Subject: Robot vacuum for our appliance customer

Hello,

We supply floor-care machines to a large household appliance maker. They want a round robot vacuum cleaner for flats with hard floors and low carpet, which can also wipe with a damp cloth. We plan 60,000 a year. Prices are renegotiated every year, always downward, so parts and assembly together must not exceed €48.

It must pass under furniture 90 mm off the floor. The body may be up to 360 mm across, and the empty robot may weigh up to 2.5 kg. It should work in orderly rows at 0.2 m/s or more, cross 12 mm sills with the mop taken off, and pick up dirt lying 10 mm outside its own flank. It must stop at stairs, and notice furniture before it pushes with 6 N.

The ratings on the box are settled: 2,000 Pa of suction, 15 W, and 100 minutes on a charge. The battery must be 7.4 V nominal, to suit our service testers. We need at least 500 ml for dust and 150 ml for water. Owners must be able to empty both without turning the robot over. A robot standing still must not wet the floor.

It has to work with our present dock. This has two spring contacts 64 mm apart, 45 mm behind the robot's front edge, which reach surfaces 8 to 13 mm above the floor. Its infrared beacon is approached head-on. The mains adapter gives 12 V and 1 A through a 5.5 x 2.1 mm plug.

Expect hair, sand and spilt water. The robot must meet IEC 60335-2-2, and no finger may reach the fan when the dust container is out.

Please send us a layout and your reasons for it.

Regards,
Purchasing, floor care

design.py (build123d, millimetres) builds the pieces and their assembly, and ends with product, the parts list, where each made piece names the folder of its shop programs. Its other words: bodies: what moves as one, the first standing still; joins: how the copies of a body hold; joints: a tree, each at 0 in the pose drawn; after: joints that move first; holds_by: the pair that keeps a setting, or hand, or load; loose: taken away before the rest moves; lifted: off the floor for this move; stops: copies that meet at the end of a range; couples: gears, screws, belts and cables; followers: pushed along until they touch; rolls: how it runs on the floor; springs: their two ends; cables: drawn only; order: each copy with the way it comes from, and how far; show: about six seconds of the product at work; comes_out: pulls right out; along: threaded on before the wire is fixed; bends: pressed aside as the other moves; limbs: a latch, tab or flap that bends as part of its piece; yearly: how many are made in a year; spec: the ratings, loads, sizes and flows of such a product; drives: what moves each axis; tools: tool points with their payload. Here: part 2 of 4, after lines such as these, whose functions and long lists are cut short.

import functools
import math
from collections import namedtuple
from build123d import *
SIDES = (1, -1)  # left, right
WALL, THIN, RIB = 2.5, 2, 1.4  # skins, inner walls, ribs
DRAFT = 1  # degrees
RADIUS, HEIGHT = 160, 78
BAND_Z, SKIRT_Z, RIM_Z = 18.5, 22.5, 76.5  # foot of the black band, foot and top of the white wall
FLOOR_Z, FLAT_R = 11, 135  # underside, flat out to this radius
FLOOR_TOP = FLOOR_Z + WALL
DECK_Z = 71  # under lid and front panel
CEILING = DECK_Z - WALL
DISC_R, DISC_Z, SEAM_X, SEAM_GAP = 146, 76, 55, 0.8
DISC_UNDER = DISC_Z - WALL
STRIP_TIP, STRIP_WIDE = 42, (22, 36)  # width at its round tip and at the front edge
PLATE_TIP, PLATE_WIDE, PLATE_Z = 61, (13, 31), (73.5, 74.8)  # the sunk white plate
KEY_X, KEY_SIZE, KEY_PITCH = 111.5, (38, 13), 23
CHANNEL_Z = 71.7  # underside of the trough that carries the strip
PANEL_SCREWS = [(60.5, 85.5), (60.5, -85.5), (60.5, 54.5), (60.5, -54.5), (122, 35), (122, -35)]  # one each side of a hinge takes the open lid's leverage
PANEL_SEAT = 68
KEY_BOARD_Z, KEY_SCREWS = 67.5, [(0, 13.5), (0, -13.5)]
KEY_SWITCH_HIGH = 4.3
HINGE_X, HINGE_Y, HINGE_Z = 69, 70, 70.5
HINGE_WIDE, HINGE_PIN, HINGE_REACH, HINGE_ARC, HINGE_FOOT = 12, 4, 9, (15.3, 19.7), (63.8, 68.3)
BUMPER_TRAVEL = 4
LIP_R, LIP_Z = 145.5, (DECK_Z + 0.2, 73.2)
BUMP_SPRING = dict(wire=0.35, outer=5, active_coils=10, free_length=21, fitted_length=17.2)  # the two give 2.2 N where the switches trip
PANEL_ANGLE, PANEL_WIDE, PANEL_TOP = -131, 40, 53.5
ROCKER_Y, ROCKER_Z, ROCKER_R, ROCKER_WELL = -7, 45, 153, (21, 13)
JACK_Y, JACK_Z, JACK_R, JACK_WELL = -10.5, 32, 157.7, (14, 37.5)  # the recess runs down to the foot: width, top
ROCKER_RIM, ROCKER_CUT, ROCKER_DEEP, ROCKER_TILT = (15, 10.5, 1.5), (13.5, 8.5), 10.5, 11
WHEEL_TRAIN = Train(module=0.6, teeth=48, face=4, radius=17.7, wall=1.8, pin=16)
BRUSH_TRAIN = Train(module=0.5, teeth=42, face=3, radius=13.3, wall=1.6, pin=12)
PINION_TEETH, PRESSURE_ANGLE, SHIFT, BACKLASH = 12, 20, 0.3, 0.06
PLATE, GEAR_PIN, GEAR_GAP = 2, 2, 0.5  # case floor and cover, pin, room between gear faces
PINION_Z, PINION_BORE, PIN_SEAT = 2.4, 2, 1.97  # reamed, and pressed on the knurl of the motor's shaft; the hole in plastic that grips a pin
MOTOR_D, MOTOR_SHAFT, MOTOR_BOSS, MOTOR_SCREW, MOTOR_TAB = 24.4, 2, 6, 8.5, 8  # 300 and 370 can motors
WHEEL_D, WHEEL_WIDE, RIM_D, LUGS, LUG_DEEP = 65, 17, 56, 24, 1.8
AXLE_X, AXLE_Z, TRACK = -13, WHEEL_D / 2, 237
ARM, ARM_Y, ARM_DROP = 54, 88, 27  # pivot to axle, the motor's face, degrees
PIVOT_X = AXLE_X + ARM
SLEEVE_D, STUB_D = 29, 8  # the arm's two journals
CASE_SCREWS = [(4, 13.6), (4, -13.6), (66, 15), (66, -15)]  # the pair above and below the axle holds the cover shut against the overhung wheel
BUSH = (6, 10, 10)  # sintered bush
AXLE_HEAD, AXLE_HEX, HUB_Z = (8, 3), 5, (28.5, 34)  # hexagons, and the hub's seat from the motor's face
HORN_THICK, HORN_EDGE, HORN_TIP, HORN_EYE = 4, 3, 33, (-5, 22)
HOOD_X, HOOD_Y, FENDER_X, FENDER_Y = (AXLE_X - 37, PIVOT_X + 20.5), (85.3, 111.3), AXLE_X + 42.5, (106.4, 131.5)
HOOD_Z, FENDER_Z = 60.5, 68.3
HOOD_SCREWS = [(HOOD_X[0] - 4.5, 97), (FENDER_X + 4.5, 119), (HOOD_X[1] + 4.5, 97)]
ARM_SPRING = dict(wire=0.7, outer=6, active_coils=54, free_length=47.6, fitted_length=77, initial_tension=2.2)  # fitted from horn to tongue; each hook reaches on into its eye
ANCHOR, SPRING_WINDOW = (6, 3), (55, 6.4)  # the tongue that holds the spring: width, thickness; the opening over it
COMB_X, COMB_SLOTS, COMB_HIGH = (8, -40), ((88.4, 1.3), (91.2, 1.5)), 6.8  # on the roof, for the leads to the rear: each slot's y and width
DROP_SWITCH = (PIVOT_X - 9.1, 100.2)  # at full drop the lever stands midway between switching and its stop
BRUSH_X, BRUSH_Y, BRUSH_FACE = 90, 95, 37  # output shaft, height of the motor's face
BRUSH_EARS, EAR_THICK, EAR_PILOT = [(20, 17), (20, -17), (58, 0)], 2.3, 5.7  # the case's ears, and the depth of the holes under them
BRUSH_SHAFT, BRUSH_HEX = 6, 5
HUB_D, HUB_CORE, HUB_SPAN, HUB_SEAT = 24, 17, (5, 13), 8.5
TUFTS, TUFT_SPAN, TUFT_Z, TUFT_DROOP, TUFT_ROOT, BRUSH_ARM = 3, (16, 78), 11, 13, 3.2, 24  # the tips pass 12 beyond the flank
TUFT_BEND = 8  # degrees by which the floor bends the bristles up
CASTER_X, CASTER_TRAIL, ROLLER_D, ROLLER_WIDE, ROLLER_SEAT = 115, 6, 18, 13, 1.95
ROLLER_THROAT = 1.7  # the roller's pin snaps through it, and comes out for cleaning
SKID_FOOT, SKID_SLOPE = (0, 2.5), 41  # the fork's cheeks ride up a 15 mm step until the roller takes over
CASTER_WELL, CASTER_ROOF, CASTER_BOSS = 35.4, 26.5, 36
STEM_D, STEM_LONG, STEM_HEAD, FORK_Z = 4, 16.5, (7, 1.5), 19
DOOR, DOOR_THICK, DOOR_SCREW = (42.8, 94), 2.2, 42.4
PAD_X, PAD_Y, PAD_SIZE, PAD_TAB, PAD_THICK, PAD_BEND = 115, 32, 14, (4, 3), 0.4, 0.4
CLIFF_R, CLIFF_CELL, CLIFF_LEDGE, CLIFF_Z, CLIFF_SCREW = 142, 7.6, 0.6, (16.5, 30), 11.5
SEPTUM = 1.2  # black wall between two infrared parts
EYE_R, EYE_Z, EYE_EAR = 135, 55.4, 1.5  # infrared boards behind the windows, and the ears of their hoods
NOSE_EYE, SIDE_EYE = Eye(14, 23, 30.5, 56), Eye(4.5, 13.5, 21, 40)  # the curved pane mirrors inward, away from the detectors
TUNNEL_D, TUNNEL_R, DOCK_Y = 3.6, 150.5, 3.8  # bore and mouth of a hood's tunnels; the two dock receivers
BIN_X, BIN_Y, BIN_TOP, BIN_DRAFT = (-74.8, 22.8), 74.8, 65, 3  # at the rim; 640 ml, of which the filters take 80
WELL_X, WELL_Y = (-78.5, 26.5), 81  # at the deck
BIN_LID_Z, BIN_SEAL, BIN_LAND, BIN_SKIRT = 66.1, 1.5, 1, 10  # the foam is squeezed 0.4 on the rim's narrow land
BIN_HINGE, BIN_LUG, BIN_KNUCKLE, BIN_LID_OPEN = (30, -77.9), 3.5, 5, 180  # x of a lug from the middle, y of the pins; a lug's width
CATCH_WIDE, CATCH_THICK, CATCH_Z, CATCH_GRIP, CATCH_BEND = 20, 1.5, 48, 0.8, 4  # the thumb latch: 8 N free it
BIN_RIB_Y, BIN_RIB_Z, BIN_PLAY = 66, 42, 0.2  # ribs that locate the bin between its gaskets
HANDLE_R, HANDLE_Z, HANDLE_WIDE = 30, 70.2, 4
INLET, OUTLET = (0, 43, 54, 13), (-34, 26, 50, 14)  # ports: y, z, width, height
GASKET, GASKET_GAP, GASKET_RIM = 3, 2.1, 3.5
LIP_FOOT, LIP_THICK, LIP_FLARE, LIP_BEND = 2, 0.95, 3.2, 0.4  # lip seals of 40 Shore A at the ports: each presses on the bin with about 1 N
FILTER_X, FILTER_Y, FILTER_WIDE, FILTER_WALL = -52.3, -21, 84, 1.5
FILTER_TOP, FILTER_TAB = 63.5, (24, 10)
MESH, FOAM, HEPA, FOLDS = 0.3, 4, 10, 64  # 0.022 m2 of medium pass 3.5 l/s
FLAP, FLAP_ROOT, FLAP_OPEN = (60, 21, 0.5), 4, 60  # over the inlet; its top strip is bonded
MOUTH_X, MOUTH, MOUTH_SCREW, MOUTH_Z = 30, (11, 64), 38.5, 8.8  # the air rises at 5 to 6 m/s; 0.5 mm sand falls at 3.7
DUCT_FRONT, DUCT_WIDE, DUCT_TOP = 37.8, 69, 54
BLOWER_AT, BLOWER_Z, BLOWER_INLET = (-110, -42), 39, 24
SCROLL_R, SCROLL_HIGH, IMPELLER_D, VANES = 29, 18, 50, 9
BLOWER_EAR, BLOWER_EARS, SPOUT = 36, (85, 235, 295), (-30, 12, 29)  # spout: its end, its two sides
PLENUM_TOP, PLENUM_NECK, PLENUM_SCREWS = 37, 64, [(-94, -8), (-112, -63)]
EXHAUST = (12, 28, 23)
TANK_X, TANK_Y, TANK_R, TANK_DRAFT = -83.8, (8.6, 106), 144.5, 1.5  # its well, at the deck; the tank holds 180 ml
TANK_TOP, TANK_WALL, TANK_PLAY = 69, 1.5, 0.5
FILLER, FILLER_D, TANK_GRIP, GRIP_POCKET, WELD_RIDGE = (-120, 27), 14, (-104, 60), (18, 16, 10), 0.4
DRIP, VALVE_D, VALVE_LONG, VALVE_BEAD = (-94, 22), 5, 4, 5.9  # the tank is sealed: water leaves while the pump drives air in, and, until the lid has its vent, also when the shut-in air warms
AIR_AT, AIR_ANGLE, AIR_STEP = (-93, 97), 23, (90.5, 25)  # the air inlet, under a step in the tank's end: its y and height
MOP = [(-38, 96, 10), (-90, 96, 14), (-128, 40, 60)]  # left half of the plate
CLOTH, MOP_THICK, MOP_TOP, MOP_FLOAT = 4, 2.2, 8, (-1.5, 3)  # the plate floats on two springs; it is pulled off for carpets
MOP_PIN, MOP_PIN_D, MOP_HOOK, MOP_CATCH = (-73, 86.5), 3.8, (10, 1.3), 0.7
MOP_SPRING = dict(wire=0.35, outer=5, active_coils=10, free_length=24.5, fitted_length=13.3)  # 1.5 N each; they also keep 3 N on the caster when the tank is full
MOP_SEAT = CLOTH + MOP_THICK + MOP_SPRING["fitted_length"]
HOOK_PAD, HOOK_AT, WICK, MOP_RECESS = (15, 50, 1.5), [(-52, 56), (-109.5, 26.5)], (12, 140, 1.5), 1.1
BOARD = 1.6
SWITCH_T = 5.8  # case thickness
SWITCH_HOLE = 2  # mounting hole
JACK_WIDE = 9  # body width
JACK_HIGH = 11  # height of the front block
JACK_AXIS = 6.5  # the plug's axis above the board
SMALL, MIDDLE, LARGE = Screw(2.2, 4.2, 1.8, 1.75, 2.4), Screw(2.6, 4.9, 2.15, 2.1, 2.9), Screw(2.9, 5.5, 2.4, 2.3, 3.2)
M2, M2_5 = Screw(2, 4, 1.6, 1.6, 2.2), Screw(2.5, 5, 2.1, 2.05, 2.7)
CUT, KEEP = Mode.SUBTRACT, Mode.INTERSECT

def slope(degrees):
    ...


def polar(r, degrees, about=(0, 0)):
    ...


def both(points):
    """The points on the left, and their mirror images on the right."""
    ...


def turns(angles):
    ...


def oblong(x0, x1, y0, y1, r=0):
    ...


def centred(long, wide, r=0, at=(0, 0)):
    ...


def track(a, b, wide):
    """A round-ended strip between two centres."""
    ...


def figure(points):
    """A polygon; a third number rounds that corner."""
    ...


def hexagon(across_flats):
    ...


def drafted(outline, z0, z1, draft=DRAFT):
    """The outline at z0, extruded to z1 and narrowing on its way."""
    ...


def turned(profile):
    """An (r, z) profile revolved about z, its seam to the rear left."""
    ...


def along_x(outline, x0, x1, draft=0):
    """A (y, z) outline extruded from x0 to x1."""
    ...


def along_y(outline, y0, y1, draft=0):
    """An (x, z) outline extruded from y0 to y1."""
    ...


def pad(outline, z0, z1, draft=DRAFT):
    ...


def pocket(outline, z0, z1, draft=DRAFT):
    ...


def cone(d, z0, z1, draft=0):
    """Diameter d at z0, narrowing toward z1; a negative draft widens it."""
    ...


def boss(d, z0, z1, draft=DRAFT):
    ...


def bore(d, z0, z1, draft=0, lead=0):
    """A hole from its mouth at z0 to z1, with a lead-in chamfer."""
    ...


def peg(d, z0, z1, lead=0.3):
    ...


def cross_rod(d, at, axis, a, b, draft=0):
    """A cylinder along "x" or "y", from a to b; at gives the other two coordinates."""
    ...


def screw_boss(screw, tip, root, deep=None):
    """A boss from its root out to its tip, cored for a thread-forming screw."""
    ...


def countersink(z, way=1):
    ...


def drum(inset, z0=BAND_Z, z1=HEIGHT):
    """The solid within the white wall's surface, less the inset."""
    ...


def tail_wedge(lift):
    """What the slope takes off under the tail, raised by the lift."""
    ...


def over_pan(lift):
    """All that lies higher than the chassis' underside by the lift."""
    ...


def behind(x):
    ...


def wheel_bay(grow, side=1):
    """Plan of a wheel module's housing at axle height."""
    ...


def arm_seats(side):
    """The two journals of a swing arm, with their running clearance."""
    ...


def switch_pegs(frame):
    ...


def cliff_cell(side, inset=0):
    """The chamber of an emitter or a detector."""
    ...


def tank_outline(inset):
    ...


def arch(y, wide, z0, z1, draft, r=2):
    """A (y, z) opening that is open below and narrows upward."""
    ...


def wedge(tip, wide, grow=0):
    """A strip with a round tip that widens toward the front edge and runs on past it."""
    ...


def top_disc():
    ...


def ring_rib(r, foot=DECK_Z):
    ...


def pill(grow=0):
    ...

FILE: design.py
def make_front_panel():
    reach = LIP_R - BUMPER_TRAVEL - 0.5
    with BuildPart() as panel:
        add(top_disc())
        add(ring_rib(reach - 3))
        add(drafted(wedge(STRIP_TIP, STRIP_WIDE, 2), DISC_UNDER + 0.1, CHANNEL_Z, 0) & cone(2 * reach, DECK_Z, HEIGHT))  # trough under the strip
        pocket(behind(SEAM_X + SEAM_GAP / 2), CEILING, HEIGHT, 0)
        pocket(wedge(STRIP_TIP, STRIP_WIDE, 0.1), PLATE_Z[0], HEIGHT, 0)
        # keypad opening, bosses, and pads that close the hinge seats
        with Locations((KEY_X, 0)):
            pocket(pill(1.8), DECK_Z, PLATE_Z[0], 0)
            with Locations(*KEY_SCREWS):
                screw_boss(SMALL, KEY_BOARD_Z, CHANNEL_Z + 0.5, 6)
        with Locations(*PANEL_SCREWS):
            screw_boss(SMALL, PANEL_SEAT, DISC_UNDER + 0.5, 6)
        with Locations(*both([(HINGE_X, HINGE_Y + way * (HINGE_REACH - 1.2)) for way in SIDES])):
            pad(centred(6, 2), DISC_UNDER, HINGE_Z + HINGE_PIN / 2 + 0.1, 0)
    return panel.part


def strip_limit():
    return turned([(0, PLATE_Z[0]), (DISC_R, PLATE_Z[0]), (DISC_R, DISC_Z, 0.9), (0, DISC_Z)])


def make_strip_bezel():
    with BuildPart() as bezel:
        add(drafted(wedge(STRIP_TIP, STRIP_WIDE), DECK_Z, HEIGHT, 0) & strip_limit())
        loft([Pos(0, 0, PLATE_Z[1]) * wedge(PLATE_TIP, PLATE_WIDE), Pos(0, 0, DISC_Z + 0.05) * wedge(STRIP_TIP, STRIP_WIDE, -0.7)], ruled=True, mode=CUT)
        pocket(wedge(PLATE_TIP, PLATE_WIDE), DECK_Z, PLATE_Z[1], 0)
    return bezel.part


def make_key_plate():
    with BuildPart() as plate:
        add(drafted(wedge(PLATE_TIP, PLATE_WIDE, -0.1), DECK_Z, PLATE_Z[1] + 0.1, 0) & strip_limit())
        with Locations((KEY_X, 0)):
            pocket(pill(), DECK_Z, HEIGHT, 0)
    return plate.part


def make_keypad():
    with BuildPart() as keypad:
        pad(pill(1.5), KEY_BOARD_Z, PLATE_Z[0])
        pad(pill(-0.3), PLATE_Z[0], PLATE_Z[1] + 0.3, 0)
        fillet(keypad.edges().group_by(Axis.Z)[-1], 0.4)
        pocket(pill(0.3), KEY_BOARD_Z, PLATE_Z[0] - 0.7)
        with Locations((KEY_PITCH / 2, 0), (-KEY_PITCH / 2, 0)):
            boss(3.5, PLATE_Z[0], KEY_BOARD_Z + KEY_SWITCH_HIGH + 0.3)  # over the two switches
    return keypad.part


# Switch panel

def make_switch_panel():
    with BuildPart() as panel:
        add(along_x(arch(0, PANEL_WIDE + 0.85, SKIRT_Z, PANEL_TOP, DRAFT, 2.4), 140, RADIUS + 2) & drum(0))
        add(drum(WALL), mode=CUT)
        rim = oblong(-PANEL_WIDE / 2 - 2.5, PANEL_WIDE / 2 + 2.5, SKIRT_Z + 3, PANEL_TOP + 3.5, 2)
        hollow = oblong(-PANEL_WIDE / 2 + 1.5, PANEL_WIDE / 2 - 1.5, SKIRT_Z, PANEL_TOP - 1.5, 1)
        flange = (along_x(rim, 140, RADIUS) & drum(WALL)) + (along_x(oblong(-PANEL_WIDE / 2 + 0.3, PANEL_WIDE / 2 - 0.3, SKIRT_Z + 3, PANEL_TOP - 0.3, 2.4), 140, RADIUS) & drum(WALL - 0.5))
        add(flange - drum(WALL + 1.6) - along_x(hollow, 139, RADIUS + 1))  # lies behind the shell's wall
        # well for the rocker
        at = (ROCKER_Y, ROCKER_Z)
        add(along_x(centred(ROCKER_WELL[0] + 3, ROCKER_WELL[1] + 3, 2.5, at), RADIUS, ROCKER_R - 1.5, DRAFT) & drum(1))
        add(along_x(centred(*ROCKER_WELL, 1, at), RADIUS, ROCKER_R, DRAFT), mode=CUT)
        add(along_x(centred(*ROCKER_CUT, 0, at), ROCKER_R - 2, ROCKER_R + 1), mode=CUT)
        # recess and window for the jack
        foot = JACK_Z - JACK_AXIS
        add(along_x(oblong(JACK_Y - JACK_WELL[0] / 2, JACK_Y + JACK_WELL[0] / 2, SKIRT_Z - 2, JACK_WELL[1], 0.6), 150, RADIUS + 2) - drum(1), mode=CUT)
        add(along_x(oblong(JACK_Y - JACK_WIDE / 2 - 0.2, JACK_Y + JACK_WIDE / 2 + 0.2, foot - 0.15, foot + JACK_HIGH + 0.2), 150, RADIUS + 2), mode=CUT)
    return panel.part


# Gears

def centres(train):
    return train.module * (PINION_TEETH + train.teeth) / 2


def level(train, k):
    """Height of the k-th wheel's first face over the motor's face."""
    return PLATE + 1 + k * (train.face + GEAR_GAP)


def depth(train):
    """From the motor's face to the cover."""
    return level(train, 2) + train.face + 1


def step_long(train):
    return 2 * train.face + 1


def teeth(module, count, shift, phase=0):
    """An involute wheel with a tooth centred on x, turned by the phase in pitches."""
    r, angle = module * count / 2, math.radians(PRESSURE_ANGLE)
    base, root, tip = r * math.cos(angle), r - module * (1.25 - shift), r + module * (1 + shift)
    start = max(base, root)

    def half(radius):
        roll = math.acos(min(base / radius, 1))
        return math.degrees((math.pi / 2 + 2 * shift * math.tan(angle)) / count - BACKLASH / (2 * r) + math.tan(angle) - angle - math.tan(roll) + roll)

    edges, pitch = [], 360 / count
    for k in range(count):
        a = (k + phase) * pitch
        for way in SIDES:
            edges.append(Edge.make_three_point_arc(*[polar(q, a + way * half(q)) for q in (start, (start + tip) / 2, tip)]))
            if root < base:
                edges.append(Edge.make_line(polar(root, a + way * half(root)), polar(base, a + way * half(base))))
        edges.append(Edge.make_line(polar(tip, a - half(tip)), polar(tip, a + half(tip))))
        edges.append(Edge.make_line(polar(root, a + half(root)), polar(root, a + pitch - half(root))))
    with BuildSketch() as s:
        make_face(edges)
    return s.sketch


def gear_wheel(train, hub):
    """A toothed rim on a thinner web."""
    pad(teeth(train.module, train.teeth, -SHIFT, 0.5), 0, train.face, 0)
    rim, sunk = train.module * (train.teeth / 2 - 1.55) - 1.6, train.face / 4
    add([turned([(hub / 2, z), (rim, z), (rim - 0.2, z + way * sunk), (hub / 2 + 0.2, z + way * sunk)]) for z, way in ((0, 1), (train.face, -1))], mode=CUT)


def pinion(train):
    with BuildPart() as gear:
        pad(teeth(train.module, PINION_TEETH, SHIFT), 0, train.face + 1, 0)
        bore(PINION_BORE, 0, train.face + 1, lead=0.2)
    return gear.part


def step_gear(train):
    with BuildPart() as gear:
        gear_wheel(train, train.module * (PINION_TEETH + 4))
        pad(teeth(train.module, PINION_TEETH, SHIFT), train.face, step_long(train), 0)
        bore(GEAR_PIN + 0.1, 0, step_long(train), lead=0.3)
    return gear.part


def make_wheel_pinion():
    return pinion(WHEEL_TRAIN)


def make_brush_pinion():
    return pinion(BRUSH_TRAIN)


def make_wheel_step_gear():
    return step_gear(WHEEL_TRAIN)


def make_brush_step_gear():
    return step_gear(BRUSH_TRAIN)


def make_wheel_output_gear():
    with BuildPart() as gear:
        gear_wheel(WHEEL_TRAIN, 13)
        boss(11, WHEEL_TRAIN.face, WHEEL_TRAIN.face + 0.9, 0)
        pocket(hexagon(AXLE_HEAD[0] + 0.05), 0, AXLE_HEAD[1], 0)
        bore(BUSH[0] + 0.05, AXLE_HEAD[1], WHEEL_TRAIN.face + 1, lead=0.4)
    return gear.part


def make_brush_output_gear():
    start = BRUSH_FACE - level(BRUSH_TRAIN, 2)
    shoulder, end = start - HUB_SPAN[1], start - HUB_SEAT
    with BuildPart() as gear:
        gear_wheel(BRUSH_TRAIN, 9)
        boss(8.5, BRUSH_TRAIN.face, BRUSH_TRAIN.face + 0.9, 0)
        boss(BRUSH_SHAFT + 0.07, BRUSH_TRAIN.face, shoulder, 0.55)
        pad(hexagon(BRUSH_HEX), shoulder, end, 0.6)
        bore(SMALL.pilot, end, end - 6.5, 0.6, 0.3)
        bore(3, 0, end - 8, DRAFT)
    return gear.part


def case_outline(train, inset=0):
    return track((0, 0), (3 * centres(train), 0), 2 * (train.radius - inset))


def pin_span(train, k):
    """Where the k-th gear pin starts and ends; it is borne at both ends, and shut in between case and cover."""
    start = 0.9 if k == 0 else depth(train) + PLATE - 0.9 - train.pin
    return start, start + train.pin


def gear_tub(train):
    """The half of a gearbox that carries the motor and the gear pins."""
    pad(case_outline(train), depth(train), 0)
    pocket(case_outline(train, train.wall), depth(train), PLATE)
    bore(MOTOR_BOSS + 0.1, 0, PLATE, lead=0.3)
    with Locations((0, MOTOR_SCREW), (0, -MOTOR_SCREW)):
        bore(M2.clear, 0, PLATE)
    for k in range(2):
        with Locations(((k + 1) * centres(train), 0)):
            boss(4.2, level(train, k) - 0.1, PLATE - 0.5, -DRAFT)
            bore(PIN_SEAT, level(train, k) - 0.1, pin_span(train, k)[0], lead=0.3)


def gear_lid(train, ears, screw):
    """The other half, with a lip that laps the joint."""
    top = depth(train)
    pad(case_outline(train), top, top + PLATE, 0)
    for x, y in ears:
        if abs(y) > train.radius or x > 3 * centres(train):
            pad(track((min(x, 3 * centres(train)), 0), (x, y), screw.head + 2), top, top + PLATE, 0)
    pad(case_outline(train, train.wall / 2 + 0.1) - case_outline(train, train.wall + 0.1), top, top - 0.8, 0)
    for k in range(2):
        with Locations(((k + 1) * centres(train), 0)):
            tip = level(train, k) + step_long(train) + 0.15
            boss(4.4, tip, top + 0.5, -DRAFT)
            bore(GEAR_PIN + 0.12, tip, pin_span(train, k)[1] + 0.05, 0.6, 0.3)
    with Locations(*ears):
        bore(screw.clear, top, top + PLATE)


def lap(train):
    pocket(case_outline(train, train.wall / 2) - case_outline(train, train.wall + 0.2), depth(train), depth(train) - 1, 0)


# Wheel modules

def make_left_gear_case():
    top = depth(WHEEL_TRAIN)
    with BuildPart() as case:
        with turns([ARM_DROP]):  # a horn that works the drop switch, and an eye for the spring
            pad(figure([(HORN_EDGE, 10), (HORN_EDGE, HORN_TIP), (-0.5, HORN_TIP), (-8, 10)]), top, top - HORN_THICK, 0.6)
        pad(track(HORN_EYE, (HORN_EYE[0], 10), 6), top, top - HORN_THICK, 0.6)
        gear_tub(WHEEL_TRAIN)
        with Locations(HORN_EYE):
            bore(2.4, top, top - HORN_THICK, DRAFT)
        peg(SLEEVE_D, 0, -3, 0.4)  # inner journal, round the motor
        bore(MOTOR_D + 0.4, -3, 0, lead=0.4)
        with Locations(*CASE_SCREWS[:2]):
            screw_boss(SMALL, top, PLATE - 0.5, 12)
        with Locations(*CASE_SCREWS[2:]):
            boss(5.6, top, top - 7)
            bore(SMALL.pilot, top, top - 5.5, 0.6, 0.3)
        lap(WHEEL_TRAIN)
    return case.part


def make_right_gear_case():
    with BuildPart() as case:
        add(make_left_gear_case())
        mirror(about=Plane.XZ, mode=Mode.REPLACE)
    return case.part


def make_wheel_gear_cover():
    top = depth(WHEEL_TRAIN)
    shoulder = HOOD_Y[1] - THIN - 0.3 - ARM_Y
    with BuildPart() as cover:
        gear_lid(WHEEL_TRAIN, CASE_SCREWS, SMALL)
        boss(12, top + PLATE, shoulder)
        peg(STUB_D, shoulder, shoulder + 3, 0.4)  # outer journal
        bore(4.6, top, shoulder + 1.2, DRAFT)
        with Locations((ARM, 0)):
            boss(BUSH[1] + 4, top + PLATE, HUB_Z[0] - 0.2)
            bore(BUSH[1] + 0.6, top, top + BUSH[2], 0.6, 0.3)
            with PolarLocations(0, 6):  # crush ribs grip the bush, which is shut in between a shoulder and the gear
                add(along_y(figure([(BUSH[1] / 2 + 0.5, top + 0.3), (BUSH[1] / 2 + 0.5, top + BUSH[2]), (BUSH[1] / 2 - 0.04, top + BUSH[2]), (BUSH[1] / 2 - 0.04, top + 1)]), -0.45, 0.45))
            bore(BUSH[0] + 0.6, top + BUSH[2], HUB_Z[0])
    return cover.part


def make_axle():
    """From the head's outer face; a hexagon at each end carries the torque."""
    shoulder, end = (z - level(WHEEL_TRAIN, 2) for z in HUB_Z)
    with BuildPart() as axle:
        pad(hexagon(AXLE_HEAD[0]), 0, AXLE_HEAD[1], 0)
        boss(BUSH[0] - 0.04, AXLE_HEAD[1], shoulder, 0)
        pad(hexagon(AXLE_HEX), shoulder, end, 0)
        bore(M2_5.d, end, end - 6)
        bore(M2_5.pilot, end - 6, end - 8)
    return axle.part


def make_wheel_hub():
    """About the wheel's middle plane."""
    foot, web = (z + ARM_Y - TRACK / 2 for z in HUB_Z)
    r, half = RIM_D / 2, WHEEL_WIDE / 2
    with BuildPart() as hub:
        add(turned([(0, web), (r - 2, web), (r - 1.75, -half), (r - 0.2, -half), (r, 0), (r - 0.2, half), (r - 1.8, half), (r - 2, web + 2), (17, web + 2), (16.5, web + 3), (15, web + 3), (14.5, web + 2), (0, web + 2)]))
        boss(10, foot, web + 0.5, -DRAFT)
        with PolarLocations(0, 6):
            pad(oblong(4.5, r - 1.5, -RIB / 2, RIB / 2), web + 0.2, foot + 2)
        pocket(hexagon(AXLE_HEX + 0.1), foot, web, 0)
        bore(M2_5.clear, web, web + 2)
    return hub.part


def make_tyre():
    r, seat, half = WHEEL_D / 2, RIM_D / 2, WHEEL_WIDE / 2
    with BuildPart() as tyre:
        add(turned([(seat, 0), (seat - 0.2, -half), (r - 0.2, -half, 1.2), (r, 0), (r - 0.2, half, 1.2), (seat - 0.2, half)]))
        for way, start in ((1, 0), (-1, 180 / LUGS)):  # two staggered rows of lugs
            with PolarLocations(0, LUGS, start):
                pocket(figure([(r - LUG_DEEP, -1), (r + 1, -2), (r + 1, 2), (r - LUG_DEEP, 1)]), way * (half + 0.1), way * 0.6)
    return tyre.part


def hood_solid(inset):
    """The gear tunnel with the arched fender beside it."""
    x0, x1 = HOOD_X[0] + inset, FENDER_X - inset
    crown = figure([(x0 - 0.5, AXLE_Z - 1), (x1 + 0.5, AXLE_Z - 1), (x1 + 0.5, FENDER_Z - inset, 30 - inset), (x0 - 0.5, FENDER_Z - inset, 30 - inset)])
    with BuildPart() as hood:
        pad(wheel_bay(-inset), AXLE_Z, FENDER_Z + 1)
        tunnel = drafted(oblong(-60, 80, 70, HOOD_Y[1] - inset + 0.1), AXLE_Z - 1, HOOD_Z - inset, 0.9)
        add(tunnel + along_y(crown, FENDER_Y[0] + inset, 140).cut(along_x(figure([(100, AXLE_Z), (FENDER_Y[0] + inset, HOOD_Z - 8), (FENDER_Y[0] + inset + 0.3, 70), (100, 70)]), -60, 80)), mode=KEEP)
    return hood.part


def spring_line():
    """Front end, side and height of the left arm's spring."""
    return PIVOT_X - HORN_EYE[0] - 3, ARM_Y + depth(WHEEL_TRAIN) - HORN_THICK / 2, AXLE_Z + HORN_EYE[1]


def spring_window():
    """Through it the spring, already hooked on the arm, is drawn back and dropped into its tongue."""
    (_, y, z), (long, wide) = spring_line(), SPRING_WINDOW
    return drafted(oblong(HOOD_X[0] + 3, HOOD_X[0] + 3 + long, y - wide / 2, y + wide / 2, 1), HOOD_Z, z + ANCHOR[1] / 2)


def drop_switch_frame(side):
    """The lever faces forward, its tip outward."""
    return Plane((DROP_SWITCH[0], side * DROP_SWITCH[1], HOOD_Z + SWITCH_T / 2), (0, side, 0), (0, 0, -side)).location


def make_left_wheel_housing():
    roof, (x, y, z) = HOOD_Z - THIN, spring_line()
    hook = x - ARM_SPRING["fitted_length"]
    with BuildPart() as hood:
        add(hood_solid(0))
        for (ex, ey), back in zip(HOOD_SCREWS, (5.5, -5.5, -5.5)):
            pad(track((ex, ey), (ex + back, ey), 7), AXLE_Z, AXLE_Z + PLATE, 0)
        add(hood_solid(THIN), mode=CUT)
        with Locations(*HOOD_SCREWS):
            bore(MIDDLE.clear, AXLE_Z, AXLE_Z + PLATE)
        add(arm_seats(1), mode=CUT)
        pocket(oblong(PIVOT_X - HORN_EDGE, PIVOT_X + 16.5, y - HORN_THICK / 2 - 0.7, y + HORN_THICK / 2 + 0.7), roof, HOOD_Z, 0)  # its rear end stops the drop
        pad(oblong(AXLE_X - 1, AXLE_X + 1, HOOD_Y[0] + 1.5, y - 4.5), roof + 0.5, AXLE_Z + WHEEL_TRAIN.radius - 0.1)  # carries the robot on the arm
        # the spring's tongue lies in line with the pull, and two cheeks tie it to the roof
        wide, thick = ANCHOR
        pad(oblong(HOOD_X[0] + 1.2, hook - 6, y - 5, y + 5), roof + 0.5, z - thick / 2)
        pad(oblong(hook - 7, hook + 0.04, y - wide / 2 + 0.1, y + wide / 2 - 0.1), z + thick / 2, z - thick / 2)
        add(spring_window(), mode=CUT)
        with Locations((hook - 3.2, y)):
            bore(2.4, z + thick / 2, z - thick / 2, DRAFT)
        # combs, into which the leads are pressed
        for at in COMB_X:
            pad(oblong(at - 1, at + 1, COMB_SLOTS[0][0] - 2.3, COMB_SLOTS[1][0] + 2.4), HOOD_Z, HOOD_Z + COMB_HIGH)
            for across, slot in COMB_SLOTS:
                pocket(centred(4, slot + 0.08, 0, (at, across)), HOOD_Z + COMB_HIGH, HOOD_Z, 0.55)
        with Locations(*switch_pegs(drop_switch_frame(1))):
            peg(SWITCH_HOLE + 0.07, HOOD_Z, HOOD_Z + 5)
    return hood.part


def make_right_wheel_housing():
    with BuildPart() as hood:
        add(make_left_wheel_housing())
        mirror(about=Plane.XZ, mode=Mode.REPLACE)
    return hood.part


def coil(spring):
    """The room that the fitted spring takes; its turns and hooks are left to the coiler."""
    with BuildPart() as tube:
        boss(spring["outer"], 0, spring["fitted_length"], 0)
        bore(spring["outer"] - 2 * spring["wire"], 0, spring["fitted_length"])
    return tube.part


def make_arm_spring():
    return coil(ARM_SPRING)


def make_bumper_spring():
    return coil(BUMP_SPRING)


def make_mop_spring():
    return coil(MOP_SPRING)


# Side brushes

def make_brush_gear_case():
    top = depth(BRUSH_TRAIN)
    with BuildPart() as case:
        for x, y in BRUSH_EARS:
            pad(track((min(x, 3 * centres(BRUSH_TRAIN)), 0), (x, y), MIDDLE.head + 2), top, top - EAR_THICK, 0)
        gear_tub(BRUSH_TRAIN)
        with Locations(*BRUSH_EARS):
            bore(MIDDLE.clear, top, top - EAR_THICK)
        lap(BRUSH_TRAIN)
    return case.part


def make_brush_gear_cover():
    top, end = depth(BRUSH_TRAIN), BRUSH_FACE - HUB_SPAN[1] - 1
    with BuildPart() as cover:
        gear_lid(BRUSH_TRAIN, BRUSH_EARS, MIDDLE)
        with Locations((3 * centres(BRUSH_TRAIN), 0)):
            boss(BRUSH_SHAFT + 4.2, top + PLATE, end)
            bore(BRUSH_SHAFT + 0.25, top, end, 0.55, 0.4)
    return cover.part


def tuft_frames():
    """z runs out along each tuft, from the brush's axis."""
    return [Rot(0, 0, 360 / TUFTS * k) * Pos(0, 0, TUFT_Z) * Rot(0, 90 + TUFT_DROOP, 0) for k in range(TUFTS)]


def hub_rim(r):
    """(r, z) of a rim that is widest where the tufts' cone crosses it."""
    return [(r - 0.3, HUB_SPAN[0]), (r, TUFT_Z - r * slope(TUFT_DROOP)), (r - 0.3, HUB_SPAN[1])]


def make_brush_hub():
    """The hard core that takes the shaft's hexagon and the screw."""
    (foot, top), r = HUB_SPAN, HUB_CORE / 2
    with BuildPart() as hub:
        add(turned([(0, foot), *hub_rim(r), (0, top)]))
        add(turned([(4.6, top), (r - 1.7, top), (r - 1.8, foot + 2), (4.7, foot + 2)]), mode=CUT)
        pocket(hexagon(BRUSH_HEX + 0.1), top, HUB_SEAT, 0.6)
        bore(SMALL.head + 0.6, foot, HUB_SEAT - 1.5, DRAFT)
        bore(SMALL.clear, foot, HUB_SEAT)
    return hub.part

def make_brush_arms():
    """A soft ring with three arms, moulded over the hub and the roots of the tufts."""
    foot, crest, top = hub_rim(HUB_D / 2)
    with BuildPart() as arms:
        add(turned([(0, foot[1]), (*foot, 1), crest, (*top, 1), (0, top[1])]))
        with Locations(*tuft_frames()):
            add(turned([(0, 9), (2.7, 9), (2.4, BRUSH_ARM), (0, BRUSH_ARM)]))
            bore(TUFT_ROOT, BRUSH_ARM, TUFT_SPAN[0])
        add(turned([(0, foot[1]), *hub_rim(HUB_CORE / 2), (0, top[1])]), mode=CUT)
    return arms.part


def make_tuft(bend=TUFT_BEND):
    """A fan of nylon bristles, fused at its root."""
    root, tip = TUFT_SPAN
    with BuildPart() as tuft:
        boss(TUFT_ROOT, root, BRUSH_ARM + 2, 0)
        with Locations(*[Pos(0, -0.4 * k, BRUSH_ARM + 1) * Rot(2.6 * k, -bend, 0) for k in range(-2, 3)]):
            boss(1.4, 0, tip - BRUSH_ARM - 1, 0.1)
    return tuft.part


def ring(outer, inner, thick):
    with BuildPart() as washer:
        boss(outer, 0, thick, 0)
        bore(inner, 0, thick)
    return washer.part


def make_felt_washer():
    return ring(BRUSH_SHAFT + 6.2, BRUSH_SHAFT, 1.2)


# Caster

def roller_seat(y0, y1):
    """A keyhole that opens downward; the slit behind it lets the rear jaw spring."""
    x, z, half = -CASTER_TRAIL, ROLLER_D / 2, ROLLER_THROAT / 2
    throat = figure([(x - half, z), (x - half, z - 1), (x - 1.4, z - 3), (x - 1.4, 0), (x + 1.4, 0), (x + 1.4, z - 3), (x + half, z - 1), (x + half, z)])
    slit = figure([(x - 1.5, z + 0.6), (x - 0.5, z), (x - 0.5, z + 7), (x - 1.5, z + 7)])
    return cross_rod(ROLLER_SEAT, (x, z), "y", y0, y1) + along_y(throat, y0, y1) + along_y(slit, y0, y1)


def make_caster_fork():
    cheek, axle = ROLLER_WIDE / 2 + 0.3, ROLLER_D / 2
    (x, z), nose = SKID_FOOT, SKID_FOOT[1] + (12.3 - SKID_FOOT[0]) * slope(SKID_SLOPE)
    profile = figure([(-CASTER_TRAIL - 3.5, axle - 3.5, 3), (-CASTER_TRAIL, z, 3), (x, z, 3), (12.3, nose, 2), (12.5, FORK_Z + 1), (-12, FORK_Z + 1)])
    with BuildPart() as fork:
        boss(CASTER_WELL - 3, FORK_Z, FORK_Z + PLATE, 0)
        add([drafted(oblong(-13, 13, side * (cheek - 0.05), side * (cheek + 3.2)), FORK_Z + 0.5, 0, 0.6) & along_y(profile, -12, 12) for side in SIDES])
        peg(8.5, FORK_Z + 1, FORK_Z + 4.5, 0.1)
        boss(8.3, FORK_Z + 4.5, CASTER_ROOF)
        bore(STEM_D - 0.06, CASTER_ROOF, FORK_Z, lead=0.4)
        add(roller_seat(-12, 12), mode=CUT)
    return fork.part


def make_caster_roller():
    r, half = ROLLER_D / 2, ROLLER_WIDE / 2
    with BuildPart() as roller:
        with BuildSketch(Plane.XZ):
            with BuildLine():
                ThreePointArc((r - 1.2, -half), (r, 0), (r - 1.2, half))
                Polyline((r - 1.2, half), (r - 2.8, half), (r - 3, 1), (2.9, 1), (2.7, half), (0, half), (0, -half), (2.7, -half), (2.9, -1), (r - 3, -1), (r - 2.8, -half), (r - 1.2, -half))
            make_face()
        revolve(axis=Axis.Z)
        bore(GEAR_PIN + 0.15, -half, half, lead=0.3)
    return roller.part


def make_caster_stem():
    """The head's underside is at z = 0. The end in the fork is knurled, and drawn plain."""
    with BuildPart() as stem:
        add(turned([(0, STEM_HEAD[1]), (STEM_HEAD[0] / 2, STEM_HEAD[1], 0.4), (STEM_HEAD[0] / 2, 0), (STEM_D / 2, 0, 0.2), (STEM_D / 2, 0.4 - STEM_LONG), (STEM_D / 2 - 0.4, -STEM_LONG), (0, -STEM_LONG)]))
    return stem.part


# Battery door, charging pads, cliff windows, sensor hoods

def make_battery_door():
    with BuildPart() as door:
        pad(centred(*DOOR, 4), 0, DOOR_THICK, 0)
        with Locations(*both([(0, DOOR_SCREW)])):
            countersink(0)
        pocket(centred(3, 14, 1, (DOOR[0] / 2 - 4, 0)), 0, 0.8, 0)  # nail grip
    return door.part


def make_battery_pad():
    with BuildPart() as foam:
        pad(centred(22, 56, 2), 0, 1, 0)
    return foam.part


def make_battery_end_pad():
    """Takes up what the pack's length varies by."""
    with BuildPart() as foam:
        pad(centred(20, 12, 2), 0, 1.5, 0)
    return foam.part


def charging_pad(folded):
    """A plate under the floor whose two tabs pass through it and are folded over inside."""
    t, r, half, (wide, long) = PAD_THICK, PAD_BEND, PAD_SIZE / 2, PAD_TAB
    out, over = half + r + t, WALL + t
    if folded:
        section = [(half - 1, -t), (out, -t, r + t), (out, over, r + t), (half - long, over), (half - long, WALL), (half + r, WALL, r), (half + r, 0, r), (half - 1, 0)]
    else:
        top = WALL - r + math.pi / 2 * (r + 0.38 * t) + long
        section = [(half - 1, -t), (out, -t, r + t), (out, top), (half + r, top), (half + r, 0, r), (half - 1, 0)]
    with BuildPart() as contact:
        pad(centred(PAD_SIZE - 1, PAD_SIZE, 1.5), -t, 0, 0)
        with turns([0, 180]):
            add(along_y(figure(section), -wide / 2, wide / 2))
    return contact.part


def make_charging_pad():
    return charging_pad(True)


def make_cliff_window():
    """The pane of one chamber, with three walls by which the board holds it down."""
    inner = CLIFF_CELL / 2 - 1.2
    with BuildPart() as pane:
        pad(cliff_cell(1, 0.075), CLIFF_Z[1], CLIFF_Z[0])
        pocket(oblong(-inner, inner, -1, (CLIFF_CELL + SEPTUM) / 2 + inner, 0.5), CLIFF_Z[1], CLIFF_Z[0] + 1.2)
    return pane.part


def tunnels(eye, end):
    """From the board's front edge outward, on the axis of each emitter and detector."""
    return [cross_rod(TUNNEL_D, (side * y, -2), "x", EYE_BOARD[1], end, -0.6) for side in SIDES for y in eye[:2]]


def dock_openings(end):
    """The septum widens in front, so that each receiver sees its own side only."""
    return [along_x(oblong(side * (DOCK_Y - 0.5), side * (NOSE_EYE.emitter - 4.5), -7, 0.3), TUNNEL_R - EYE_R - 2.5, end, -0.6) for side in SIDES]


def sensor_hood(eye, dock):
    """Under an infrared board, whose face is z = 0: a black cell and tunnel for each part keep the pane's glare from the detectors."""
    rear, edge, front = -1.2, EYE_BOARD[1] + 0.2, TUNNEL_R - EYE_R
    cells = both([(0, y) for y in eye[:2]])
    with BuildPart() as hood:
        pad(oblong(rear, edge, -eye.screw, eye.screw), 0, -EYE_EAR, 0)
        with Locations(*both([(0, eye.screw)])):
            pad(track((0, 0), (edge - 3, 0), 6), 0, -EYE_EAR, 0)
        with Locations(*cells):
            pad(oblong(rear, front + 1, -3.5, 3.5), 0, -5.4)
            pad(oblong(edge, front + 1, -3.5, 3.5), 0, 1.2, 0)
        if dock:
            pad(oblong(rear, front + 1, -eye.emitter + 2, eye.emitter - 2), 0, -8.8)
        with Locations((-EYE_R, 0)):
            add(turned([(0, -10), (TUNNEL_R - 0.17, -10), (TUNNEL_R, 0), (TUNNEL_R - 0.05, 2), (0, 2)]), mode=KEEP)
        with Locations(*cells):
            pocket(oblong(rear + 1.1, edge, -2.3, 2.3), 0, -4.2)
        add(tunnels(eye, front + 1), mode=CUT)
        if dock:
            for side in SIDES:
                pocket(oblong(rear + 1.1, front - 2, side * SEPTUM / 2, side * (eye.emitter - 4)), 0, -7.5)
            add(dock_openings(front + 1), mode=CUT)
        with Locations(*both([(0, eye.screw)])):
            bore(SMALL.clear, 0, -EYE_EAR)
    return hood.part


def make_nose_sensor_hood():
    return sensor_hood(NOSE_EYE, True)


def make_side_sensor_hood():
    return sensor_hood(SIDE_EYE, False)


# Air ways

def bin_face(way, z):
    """x of the bin's front (way 1) or rear (way -1) wall at height z."""
    return BIN_X[way > 0] - way * (BIN_TOP - z) * slope(BIN_DRAFT)


def port(which, grow=0):
    y, z, wide, high = which
    return centred(wide + 2 * grow, high + 2 * grow, 3 + grow, (y, z))


def suction_solid(inset):
    x0, x1 = bin_face(1, FLOOR_TOP) + GASKET_GAP + inset, DUCT_FRONT - inset
    roof = figure([(0, 0), (x1 + 0.2, 0), (x1 + 0.2 - 1.5, DUCT_TOP - inset, 10 - inset), (0, DUCT_TOP - inset)])
    return drafted(oblong(x0, x1, inset - DUCT_WIDE / 2, DUCT_WIDE / 2 - inset, 4.5 - inset), FLOOR_TOP, DUCT_TOP + 1, BIN_DRAFT) & along_y(roof, -50, 50)


def make_suction_duct():
    with BuildPart() as duct:
        add(suction_solid(0))
        with Locations(*both([(MOUTH_X, MOUTH_SCREW)])):
            boss(5.8, FLOOR_TOP, FLOOR_TOP + 9.5)
        pad(centred(3, 2 * MOUTH_SCREW, 0, (MOUTH_X, 0)), FLOOR_TOP, FLOOR_TOP + 6.5)
        add(suction_solid(THIN), mode=CUT)
        with Locations(*both([(MOUTH_X, MOUTH_SCREW)])):
            bore(MIDDLE.pilot, FLOOR_TOP, FLOOR_TOP + 8.2, lead=0.3)
        add(along_x(port(INLET), BIN_X[1] - 2, BIN_X[1] + 4.5), mode=CUT)
    return duct.part


def make_suction_mouth():
    """About the mouth's middle, under the floor; its front is a ramp that rides over thresholds."""
    rear, front, end = -MOUTH[0] / 2 - 7.5, MOUTH[0] / 2 + 13, MOUTH_SCREW + 6
    with BuildPart() as mouth:
        pad(oblong(rear, front, -end, end, 6), FLOOR_Z, MOUTH_Z, 25)
        add(along_y(figure([(front - 8, MOUTH_Z), (front, FLOOR_Z - 0.9), (front, MOUTH_Z)]), -60, 60), mode=CUT)
        pocket(centred(MOUTH[0], MOUTH[1], 4), MOUTH_Z, FLOOR_Z, 0)
        behind_lip = drafted(oblong(-30, 1.2, -60, 60), 0, FLOOR_TOP, 0)
        add(drafted(centred(MOUTH[0] + 2.8, MOUTH[1] + 2.8, 5.4), MOUTH_Z, FLOOR_Z, 0) & behind_lip, mode=CUT)
        add(drafted(centred(MOUTH[0] + 7, MOUTH[1] + 7, 7.5), FLOOR_Z - 1, FLOOR_Z, 0) & behind_lip, mode=CUT)  # clamps the lip's flange
        with Locations(*both([(0, MOUTH_SCREW)])):
            countersink(MOUTH_Z)
    return mouth.part


def make_suction_lip():
    with BuildPart() as lip:
        pad(centred(MOUTH[0] + 2.6, MOUTH[1] + 2.6, 5.3), FLOOR_Z, 0.8, 1.5)
        pad(centred(MOUTH[0] + 6.6, MOUTH[1] + 6.6, 7.3), FLOOR_Z, FLOOR_Z - 1, 0)
        pocket(centred(MOUTH[0], MOUTH[1], 4), FLOOR_Z, 0, DRAFT)
        add(along_y(figure([(1, FLOOR_Z + 1), (1, FLOOR_Z - 1), (0, 0), (20, 0), (20, FLOOR_Z + 1)]), -60, 60), mode=CUT)
    return lip.part


def gasket(which):
    """A flat foot, bonded to the duct, and a thin lip that flares toward the bin."""
    tip, reach = GASKET_GAP + LIP_BEND, LIP_FOOT + LIP_FLARE
    around = lambda grow, z: Pos(0, 0, z) * port((0, 0, *which[2:]), grow)
    with BuildPart() as seal:
        loft([around(LIP_FOOT, 0), around(reach, tip - LIP_THICK), around(reach, tip)], ruled=True)
        loft([around(LIP_FOOT, LIP_THICK), around(reach - 0.25, tip)], ruled=True, mode=CUT)
        pocket(around(0, 0), 0, LIP_THICK, 0)
    return seal.part


def make_inlet_gasket():
    return gasket(INLET)


def make_outlet_gasket():
    return gasket(OUTLET)


def plenum_solid(inset):
    """A neck from the bin's outlet to a round chamber under the blower."""
    face, half, r = bin_face(-1, FLOOR_TOP) - GASKET_GAP - inset, PLENUM_NECK / 2 - inset, BLOWER_INLET / 2 + 4.5 - inset
    (x, y), y0, y1 = BLOWER_AT, OUTLET[0] - half, OUTLET[0] + half
    plan = figure([(face, y0, 3.5 - inset), (face, y1, 3.5 - inset), (face - 9 + 1.3 * inset, y1, 6), (x - r, y + r * 0.62, r * 0.9), (x - r, y - r * 0.9, r * 0.9), (face - 9 + 1.1 * inset, y0, 6)])
    return drafted(plan, FLOOR_TOP, PLENUM_TOP - inset, BIN_DRAFT)


def make_blower_duct():
    with BuildPart() as duct:
        add(plenum_solid(0))
        for at in PLENUM_SCREWS:
            pad(track(at, (at[0], at[1] + math.copysign(5, BLOWER_AT[1] - at[1])), 5.6), FLOOR_TOP, FLOOR_TOP + 10)
        add(plenum_solid(THIN), mode=CUT)
        add(tail_wedge(WALL), mode=CUT)  # follows the chassis' floor
        with Locations(*PLENUM_SCREWS):
            bore(MIDDLE.pilot, FLOOR_TOP, FLOOR_TOP + 8.7, lead=0.3)
        y, z, wide, high = OUTLET  # eight slots keep even a small child's finger from the impeller
        add([along_x(port(OUTLET) & centred(wide / 8 - RIB, 2 * high, 0, (y + (k - 3.5) * wide / 8, z)), BIN_X[0] - 3.2, BIN_X[0] + 2) for k in range(8)], mode=CUT)
        with Locations(BLOWER_AT):
            bore(BLOWER_INLET - 2, PLENUM_TOP, PLENUM_TOP - THIN)
    return duct.part


def make_blower_seal():
    return ring(BLOWER_INLET + 6, BLOWER_INLET - 1, GASKET)


def make_exhaust_duct():
    """Bonded on the blower's spout; z runs from the spout's end toward the vents."""
    long, wide, high = EXHAUST
    spout = (SPOUT[2] - SPOUT[1], SCROLL_HIGH)
    with BuildPart() as duct:
        pad(centred(spout[0] + 3.2, spout[1] + 3.2, 2), 0, -2.5, 0)
        pad(centred(wide, high, 2.5), long - 3, 0)
        pocket(centred(wide - 3, high - 3, 1), long - 3, 1.5)
        pocket(centred(spout[0] + 0.2, spout[1] + 0.2), 0, -2.5, 0)
        pocket(centred(spout[0] - 3, spout[1] - 3, 1), 0, 1.5, 0)
    return duct.part


def make_exhaust_foam():
    with BuildPart() as foam:
        pad(centred(EXHAUST[1] - 2, EXHAUST[2] - 2, 1.2), 0, 6, 0)
    return foam.part


# Dust bin and filters

def bin_outline(inset):
    return oblong(BIN_X[0] + inset, BIN_X[1] - inset, inset - BIN_Y, BIN_Y - inset, max(7.5 - inset, 1))


def bin_room():
    return drafted(bin_outline(THIN), BIN_TOP, FLOOR_TOP + THIN, BIN_DRAFT)


def bin_middle():
    return sum(BIN_X) / 2


def bin_pin_holes(d, x0, x1):
    """On the axis of the lid's hinge, to each side of the bin's middle."""
    return [cross_rod(d, (BIN_HINGE[1], BIN_TOP), "x", way * x0, way * x1) for way in SIDES]


def make_dust_bin():
    (lug, pin_y), r = BIN_HINGE, BIN_KNUCKLE / 2
    with BuildPart() as tub:
        pad(bin_outline(0), BIN_TOP, FLOOR_TOP, BIN_DRAFT)
        well = drafted(oblong(WELL_X[0] + BIN_PLAY, WELL_X[1] - BIN_PLAY, BIN_PLAY - WELL_Y, WELL_Y - BIN_PLAY, 8), DECK_Z, FLOOR_TOP, BIN_DRAFT)
        ribs = [(centred(120, 2.2, 0, (bin_middle(), BIN_RIB_Y)), FLOOR_TOP), (centred(60, 2.2, 0, (BIN_X[1], -BIN_RIB_Y)), FLOOR_TOP), (centred(20, 1.7, 0, (BIN_X[0], -BIN_RIB_Y)), BIN_RIB_Z),
                *[(centred(BIN_LUG, 170, 0, (bin_middle() + way * lug, 0)), BIN_RIB_Z) for way in SIDES]]  # the short ones end above the blower's duct
        add([drafted(rib, BIN_TOP, foot, 0.55) & well for rib, foot in ribs])
        # knuckles of the lid's hinge, and the barb for its latch
        with Locations((bin_middle(), 0)):
            add([cross_rod(2 * r, (pin_y, BIN_TOP), "x", way * lug - BIN_LUG / 2, way * lug + BIN_LUG / 2) & drafted(centred(100, 170), BIN_TOP, HEIGHT, 0) for way in SIDES])
            add(bin_pin_holes(PIN_SEAT, lug - BIN_LUG, lug + BIN_LUG), mode=CUT)
            tip = BIN_Y + 0.25 + CATCH_GRIP
            add(along_x(figure([(BIN_Y - 1.5, CATCH_Z), (tip, CATCH_Z), (tip, CATCH_Z + 0.6), (BIN_Y - 1.5, CATCH_Z + 5.5)]), -5, 5))
        add(bin_room(), mode=CUT)
        pocket(bin_outline(BIN_LAND), BIN_TOP, BIN_TOP - 1.2, 44)
        # ports, eased so that they slide past the lips of the gaskets
        for which, way in ((INLET, 1), (OUTLET, -1)):
            add(along_x(port(which), BIN_X[way > 0] - way * 6, BIN_X[way > 0] + way), mode=CUT)
            with Locations(port_frame(which, way)):
                pocket(port((0, 0, *which[2:]), 0.9), GASKET_GAP - 0.1, GASKET_GAP + 1.2, 44)
        # two guides for the filter frame, with a lead-in at the top
        within = drafted(bin_outline(THIN / 2), BIN_TOP, FLOOR_TOP + THIN / 2, BIN_DRAFT)
        for side in SIDES:
            y, x, top = FILTER_Y + side * (FILTER_WIDE / 2 + 0.1), FILTER_X + 0.1, FILTER_TOP - 0.5
            add(drafted(oblong(BIN_X[0], x + 2.8, y, y + side * 2.2), FLOOR_TOP, FILTER_TOP, 0.55) & within)
            lead_in = along_y(figure([(x - 1, top - 4.5), (x + 1.5, top), (x - 1, top)]), -BIN_Y, BIN_Y)
            add(drafted(oblong(x, x + 2.8, y - side * 3, y + side * 2.2), FLOOR_TOP + 1, top, 0.55) - lead_in)
    return tub.part


def catch_window(reach):
    return along_y(oblong(-5.6, 5.6, CATCH_Z, CATCH_Z + 3.4), BIN_Y - 0.5, reach)


def make_bin_lid():
    """Hinged at its right end and latched at its left; two skirts keep it flat on the seal."""
    half, (lug, pin_y), r, top = (BIN_X[1] - BIN_X[0]) / 2, BIN_HINGE, BIN_KNUCKLE / 2, BIN_LID_Z + THIN
    inner, outer = BIN_Y + 0.25, BIN_Y + 0.25 + CATCH_THICK
    with BuildPart() as lid:
        pad(centred(2 * half + 4, 2 * BIN_Y + 1.2, 8), BIN_LID_Z, top, 0)
        with turns([0, 180]):
            pad(centred(1.6, 2 * BIN_RIB_Y - 3.2, 0, (half + 1.05, 0)), BIN_LID_Z, BIN_LID_Z - BIN_SKIRT, 0.6)
            eye = drafted(oblong(HANDLE_R + 0.25, HANDLE_R + 3.4, -5, 5), BIN_LID_Z + 1, HEIGHT) & along_x(figure([(-4.5, BIN_LID_Z), (4.5, BIN_LID_Z), (2, HANDLE_Z + 2.3, 1.5), (-2, HANDLE_Z + 2.3, 1.5)]), 0, 50)
            add(eye)
            add(cross_rod(PIN_SEAT, (0, HANDLE_Z), "x", HANDLE_R, HANDLE_R + 4), mode=CUT)
        knuckle = figure([(pin_y + r, BIN_LID_Z), (pin_y + 14, BIN_LID_Z), (pin_y + 14, top), (pin_y + 6, top + 1), (pin_y - r, top + 1, r), (pin_y - r, BIN_TOP - r, r - 0.1), (pin_y + r, BIN_TOP - r, r - 0.1)])
        add([along_x(knuckle, way * (lug - BIN_LUG / 2 - 0.3), way * (lug - 1.5 * BIN_LUG - 0.3)) for way in SIDES])
        add(bin_pin_holes(GEAR_PIN + 0.15, lug - 2 * BIN_LUG, lug), mode=CUT)
        # the latch flares out below its window, for the thumb and to ride over the barb
        pad(oblong(-CATCH_WIDE / 2, CATCH_WIDE / 2, BIN_Y, outer), BIN_LID_Z, top, 0)
        latch = [(inner, BIN_LID_Z), (outer, BIN_LID_Z), (outer, CATCH_Z - 1.5), (outer + 2.4, CATCH_Z - 5), (outer + 1.2, CATCH_Z - 5.8), (inner + 0.2, CATCH_Z - 2.2)]
        add(along_x(figure(latch), -CATCH_WIDE / 2, CATCH_WIDE / 2) & drafted(centred(CATCH_WIDE, 200), BIN_LID_Z, CATCH_Z - 7, 0.6))
        add(catch_window(outer + 1), mode=CUT)
        pad(centred(RIB, 50, 0, (FILTER_X - 3 - bin_middle(), FILTER_Y)), BIN_LID_Z, FILTER_TOP + 0.3, 0)  # keeps the filter down
    return lid.part


def make_bin_seal():
    with BuildPart() as foam:
        pad(bin_outline(-0.2), 0, BIN_SEAL, 0)
        pocket(bin_outline(3.3), 0, BIN_SEAL, 0)
    return foam.part


def make_bin_handle():
    """A bail about its pivot, folded flat."""
    half = HANDLE_Z - BIN_LID_Z - THIN
    with BuildPart() as handle:
        add(turned([(HANDLE_R - HANDLE_WIDE, -half, 0.8), (HANDLE_R, -half, 0.8), (HANDLE_R, half, 0.8), (HANDLE_R - HANDLE_WIDE, half, 0.8)]) & drafted(oblong(-40, 40, 0, 40), -5, 5, 0))
        with turns([0, 180]):
            add(cross_rod(2 * half - 0.05, (0, 0), "x", HANDLE_R - HANDLE_WIDE, HANDLE_R))
            add(cross_rod(GEAR_PIN + 0.2, (0, 0), "x", HANDLE_R - HANDLE_WIDE - 1, HANDLE_R + 1), mode=CUT)
    return handle.part


def filter_size(inset=0):
    return FILTER_WIDE - 2 * inset, FILTER_TOP - FLOOR_TOP - THIN - 2 * inset


def make_filter_frame():
    """z runs from its grid to its slanted rim, which wedges onto the seal on the bin's rear wall."""
    wide, high = filter_size()
    deep = [FILTER_X - bin_face(-1, z) - THIN - GASKET_GAP for z in (FLOOR_TOP + THIN, FILTER_TOP)]
    with BuildPart() as frame:
        pad(centred(wide, high, 1.5), 0, deep[1] + 1, 0.55)
        pocket(centred(*filter_size(FILTER_WALL - 0.15), 0.6), deep[1] + 1, FILTER_WALL, 0.55)
        add(along_x(figure([(-high, deep[0] - (deep[1] - deep[0]) / 2), (high, deep[1] + (deep[1] - deep[0]) / 2), (high, 30), (-high, 30)]), -wide, wide), mode=CUT)
        with GridLocations(wide / 3 - 2, 1, 3, 1):
            pocket(centred(wide / 3 - 5, high - 8, 2), 0, FILTER_WALL, 0)
        with GridLocations(wide - 3, 1, 2, 1):  # two ramps take up the draft of the guides
            add(along_x(figure([(high / 2 - 18, 0), (high / 2 - 8, -0.48), (high / 2 - 4, -0.48), (high / 2 - 3, 0)]), -0.9, 0.9))
        pad(centred(FILTER_TAB[0], 1.6, 0.5, (0, high / 2 - 0.8)), 0, -FILTER_TAB[1], 0.55)  # pull tab
    return frame.part


def make_filter_seal():
    with BuildPart() as foam:
        pad(centred(*filter_size(0.2), 1.5), 0, GASKET, 0)
        pocket(centred(*filter_size(GASKET_RIM), 1), 0, GASKET, 0)
    return foam.part


def make_inlet_flap():
    """Hangs inside the inlet: the air stream lifts it, and it keeps the dust in when the bin is carried."""
    with BuildPart() as flap:
        pad(centred(*FLAP[:2], 2), 0, FLAP[2], 0)
    return flap.part


def sheet(inset, thick):
    with BuildPart() as layer:
        pad(centred(*filter_size(inset), 0.8), 0, thick, 0)
    return layer.part


def make_foam_filter():
    return sheet(FILTER_WALL + 0.05, FOAM)


def make_filter_mesh():
    return sheet(FILTER_WALL + 0.1, MESH)


def make_hepa_filter():
    wide, high = filter_size(FILTER_WALL + 2)
    with BuildPart() as pack:
        add(sheet(FILTER_WALL - 0.3, HEPA))
        pocket(centred(wide, high), 0, HEPA, 0)
        folds = [(-wide / 2 - 0.5 + (wide + 1) * k / FOLDS, 0.1 + k % 2 * (HEPA - 1.6)) for k in range(FOLDS + 1)]
        add(along_y(figure(folds + [(x, z + 1.4) for x, z in reversed(folds)]), -high / 2 - 0.5, high / 2 + 0.5))  # pleats
    return pack.part


# Water tank and mop

def tank_solid(inset):
    y, z = AIR_STEP
    step = drafted(oblong(-170, 0, y - 0.3 - inset, 130), FLOOR_Z, z + inset, TANK_DRAFT)
    return (drafted(tank_outline(TANK_PLAY + inset), TANK_TOP, FLOOR_Z, TANK_DRAFT) & over_pan(WALL + inset)) - step


def make_water_tank():
    with BuildPart() as tank:
        add(tank_solid(0))
        add(tank_solid(TANK_WALL), mode=CUT)
        with Locations(DRIP):  # a collar guards the outlet valve's beak
            peg(VALVE_D + 3.4, FLOOR_TOP, FLOOR_Z - 0.4, 0.3)
            bore(VALVE_BEAD + 0.3, FLOOR_Z - 0.4, FLOOR_TOP)
            bore(VALVE_D, FLOOR_TOP + TANK_WALL, FLOOR_TOP)
        with Locations(AIR_AT):
            bore(VALVE_D, AIR_STEP[1], AIR_STEP[1] + TANK_WALL)
    return tank.part


def make_tank_lid():
    """It stands on its energy director, which melts in the ultrasonic weld; drawn before the lid has sunk."""
    under, middle, (long, wide, deep) = TANK_TOP + WELD_RIDGE, TANK_PLAY + TANK_WALL / 2, GRIP_POCKET
    top = under + TANK_WALL
    with BuildPart() as lid:
        pad(tank_outline(TANK_PLAY), under, top, 0)
        pad(tank_outline(middle - 0.3) - tank_outline(middle + 0.3), under, TANK_TOP, 30)
        pad(tank_outline(TANK_PLAY + TANK_WALL + 0.15) - tank_outline(TANK_PLAY + TANK_WALL + 1.3), under, under - 1.9, 0)  # locates the weld
        with Locations(TANK_GRIP):  # a hollow with a fin, for finger and thumb
            pad(centred(long + 3, 2 * wide + 4.4, 5.5), under, top - deep - TANK_WALL, 2)
            for side in SIDES:
                pocket(oblong(-long / 2, long / 2, side * 0.7, side * (wide + 0.7), 4), top, top - deep, 2)
        with Locations(FILLER):
            boss(FILLER_D + 3, under, top - 3, 0)
            bore(FILLER_D, top, top - 3, lead=0.4)
    return lid.part


def make_tank_plug():
    """It shuts the tank airtight."""
    r = FILLER_D / 2 + 0.2
    with BuildPart() as plug:
        add(turned([(0, 1.3), (r + 2, 1.3), (r + 2, 0), (r, 0), (r, -3.4), (r - 0.7, -4.5), (r - 2, -4.5), (r - 2.1, 0), (0, 0)]))
        pad(track((0, 0), (0, r + 5), 7), 0, 1.3, 0)
    return plug.part


def mop_outline(inset=0):
    with BuildSketch() as s:
        add(figure([*MOP, *[(x, -y, r) for x, y, r in reversed(MOP)]]))
        if inset:
            offset(amount=-inset)
    return s.sketch


def make_mop_plate():
    """Its bevelled rim rides over joints in the floor; two sloping barbs hold it on, and let go at a pull of 8 N each."""
    top, (x, y), (wide, thick), edge = CLOTH + MOP_THICK, MOP_PIN, MOP_HOOK, MOP[0][1]
    catch = MOP_SEAT + THIN - MOP_FLOAT[0]
    tip = edge + 0.3 + MOP_CATCH
    hook = [(edge - 2, top - 0.5), (edge, MOP_TOP), (edge, catch - 0.22), (tip, catch + 0.48), (tip, catch + 1), (edge - 0.2, catch + 3.5), (edge - thick + 0.1, catch + 3.5), (edge - thick - 0.2, MOP_TOP)]
    with BuildPart() as plate:
        loft([Pos(0, 0, CLOTH) * mop_outline(3), Pos(0, 0, MOP_TOP) * mop_outline()], ruled=True)
        pocket(mop_outline(3.2), MOP_TOP, top, 0)
        pad(centred(RIB, 2 * y, 0, (x, 0)), top, MOP_TOP, 0)
        with Locations(*both([MOP_PIN])):  # the pin's foot grips the spring's end coil
            inner = MOP_SPRING["outer"] - 2 * MOP_SPRING["wire"]
            bore(MOP_SPRING["outer"] + 2, MOP_TOP, top)
            boss(MOP_PIN_D + 0.2, top, catch + 1, 0.55)
            peg(inner + 0.05, top, top + 1.2, 0.15)
        for side in SIDES:
            add(along_x(figure([(side * across, z) for across, z in hook]), x - wide / 2, x + wide / 2) & drafted(centred(wide, 220, 0, (x, 0)), top - 1, catch + 4, 0.6))
        # a cup under the outlet leads the water to the wick, which spreads it over the cloth's width
        with Locations(DRIP):
            boss(16, top, MOP_TOP, 0)
            bore(13, MOP_TOP, top)
            bore(VALVE_D + 4, top, CLOTH)
        pocket(centred(WICK[0] + 0.6, WICK[1] + 0.6, 3.3, (DRIP[0], 0)), CLOTH, CLOTH + MOP_RECESS, 0)
        with Locations(*both(HOOK_AT)):
            pocket(centred(HOOK_PAD[0] + 0.6, HOOK_PAD[1] + 0.6, 3.3), CLOTH, CLOTH + MOP_RECESS, 0)
    return plate.part


def make_mop_cloth():
    """Needled microfibre, which clings to the hook pads."""
    with BuildPart() as cloth:
        pad(mop_outline(2), 0, CLOTH, 0)
    return cloth.part


def make_wick():
    with BuildPart() as felt:
        pad(centred(*WICK[:2], 3), 0, WICK[2], 0)
    return felt.part


# Boards

def board(outline, holes, d):
    with BuildPart() as pcb:
        pad(outline, 0, BOARD, 0)
        with Locations(*holes):
            bore(d, 0, BOARD)
    return pcb.part


KEY_BOARD = (-22.5, 22.5, -17.5, 17.5)
EYE_BOARD, EYE_LEAD = (-6, 8), 4.2
CLIFF_BOARD, CLIFF_LEAD = (-10.5, 4.5, -15, 15), 8.7
ENCODER_BOARD = (-11, 11, -12, 12)
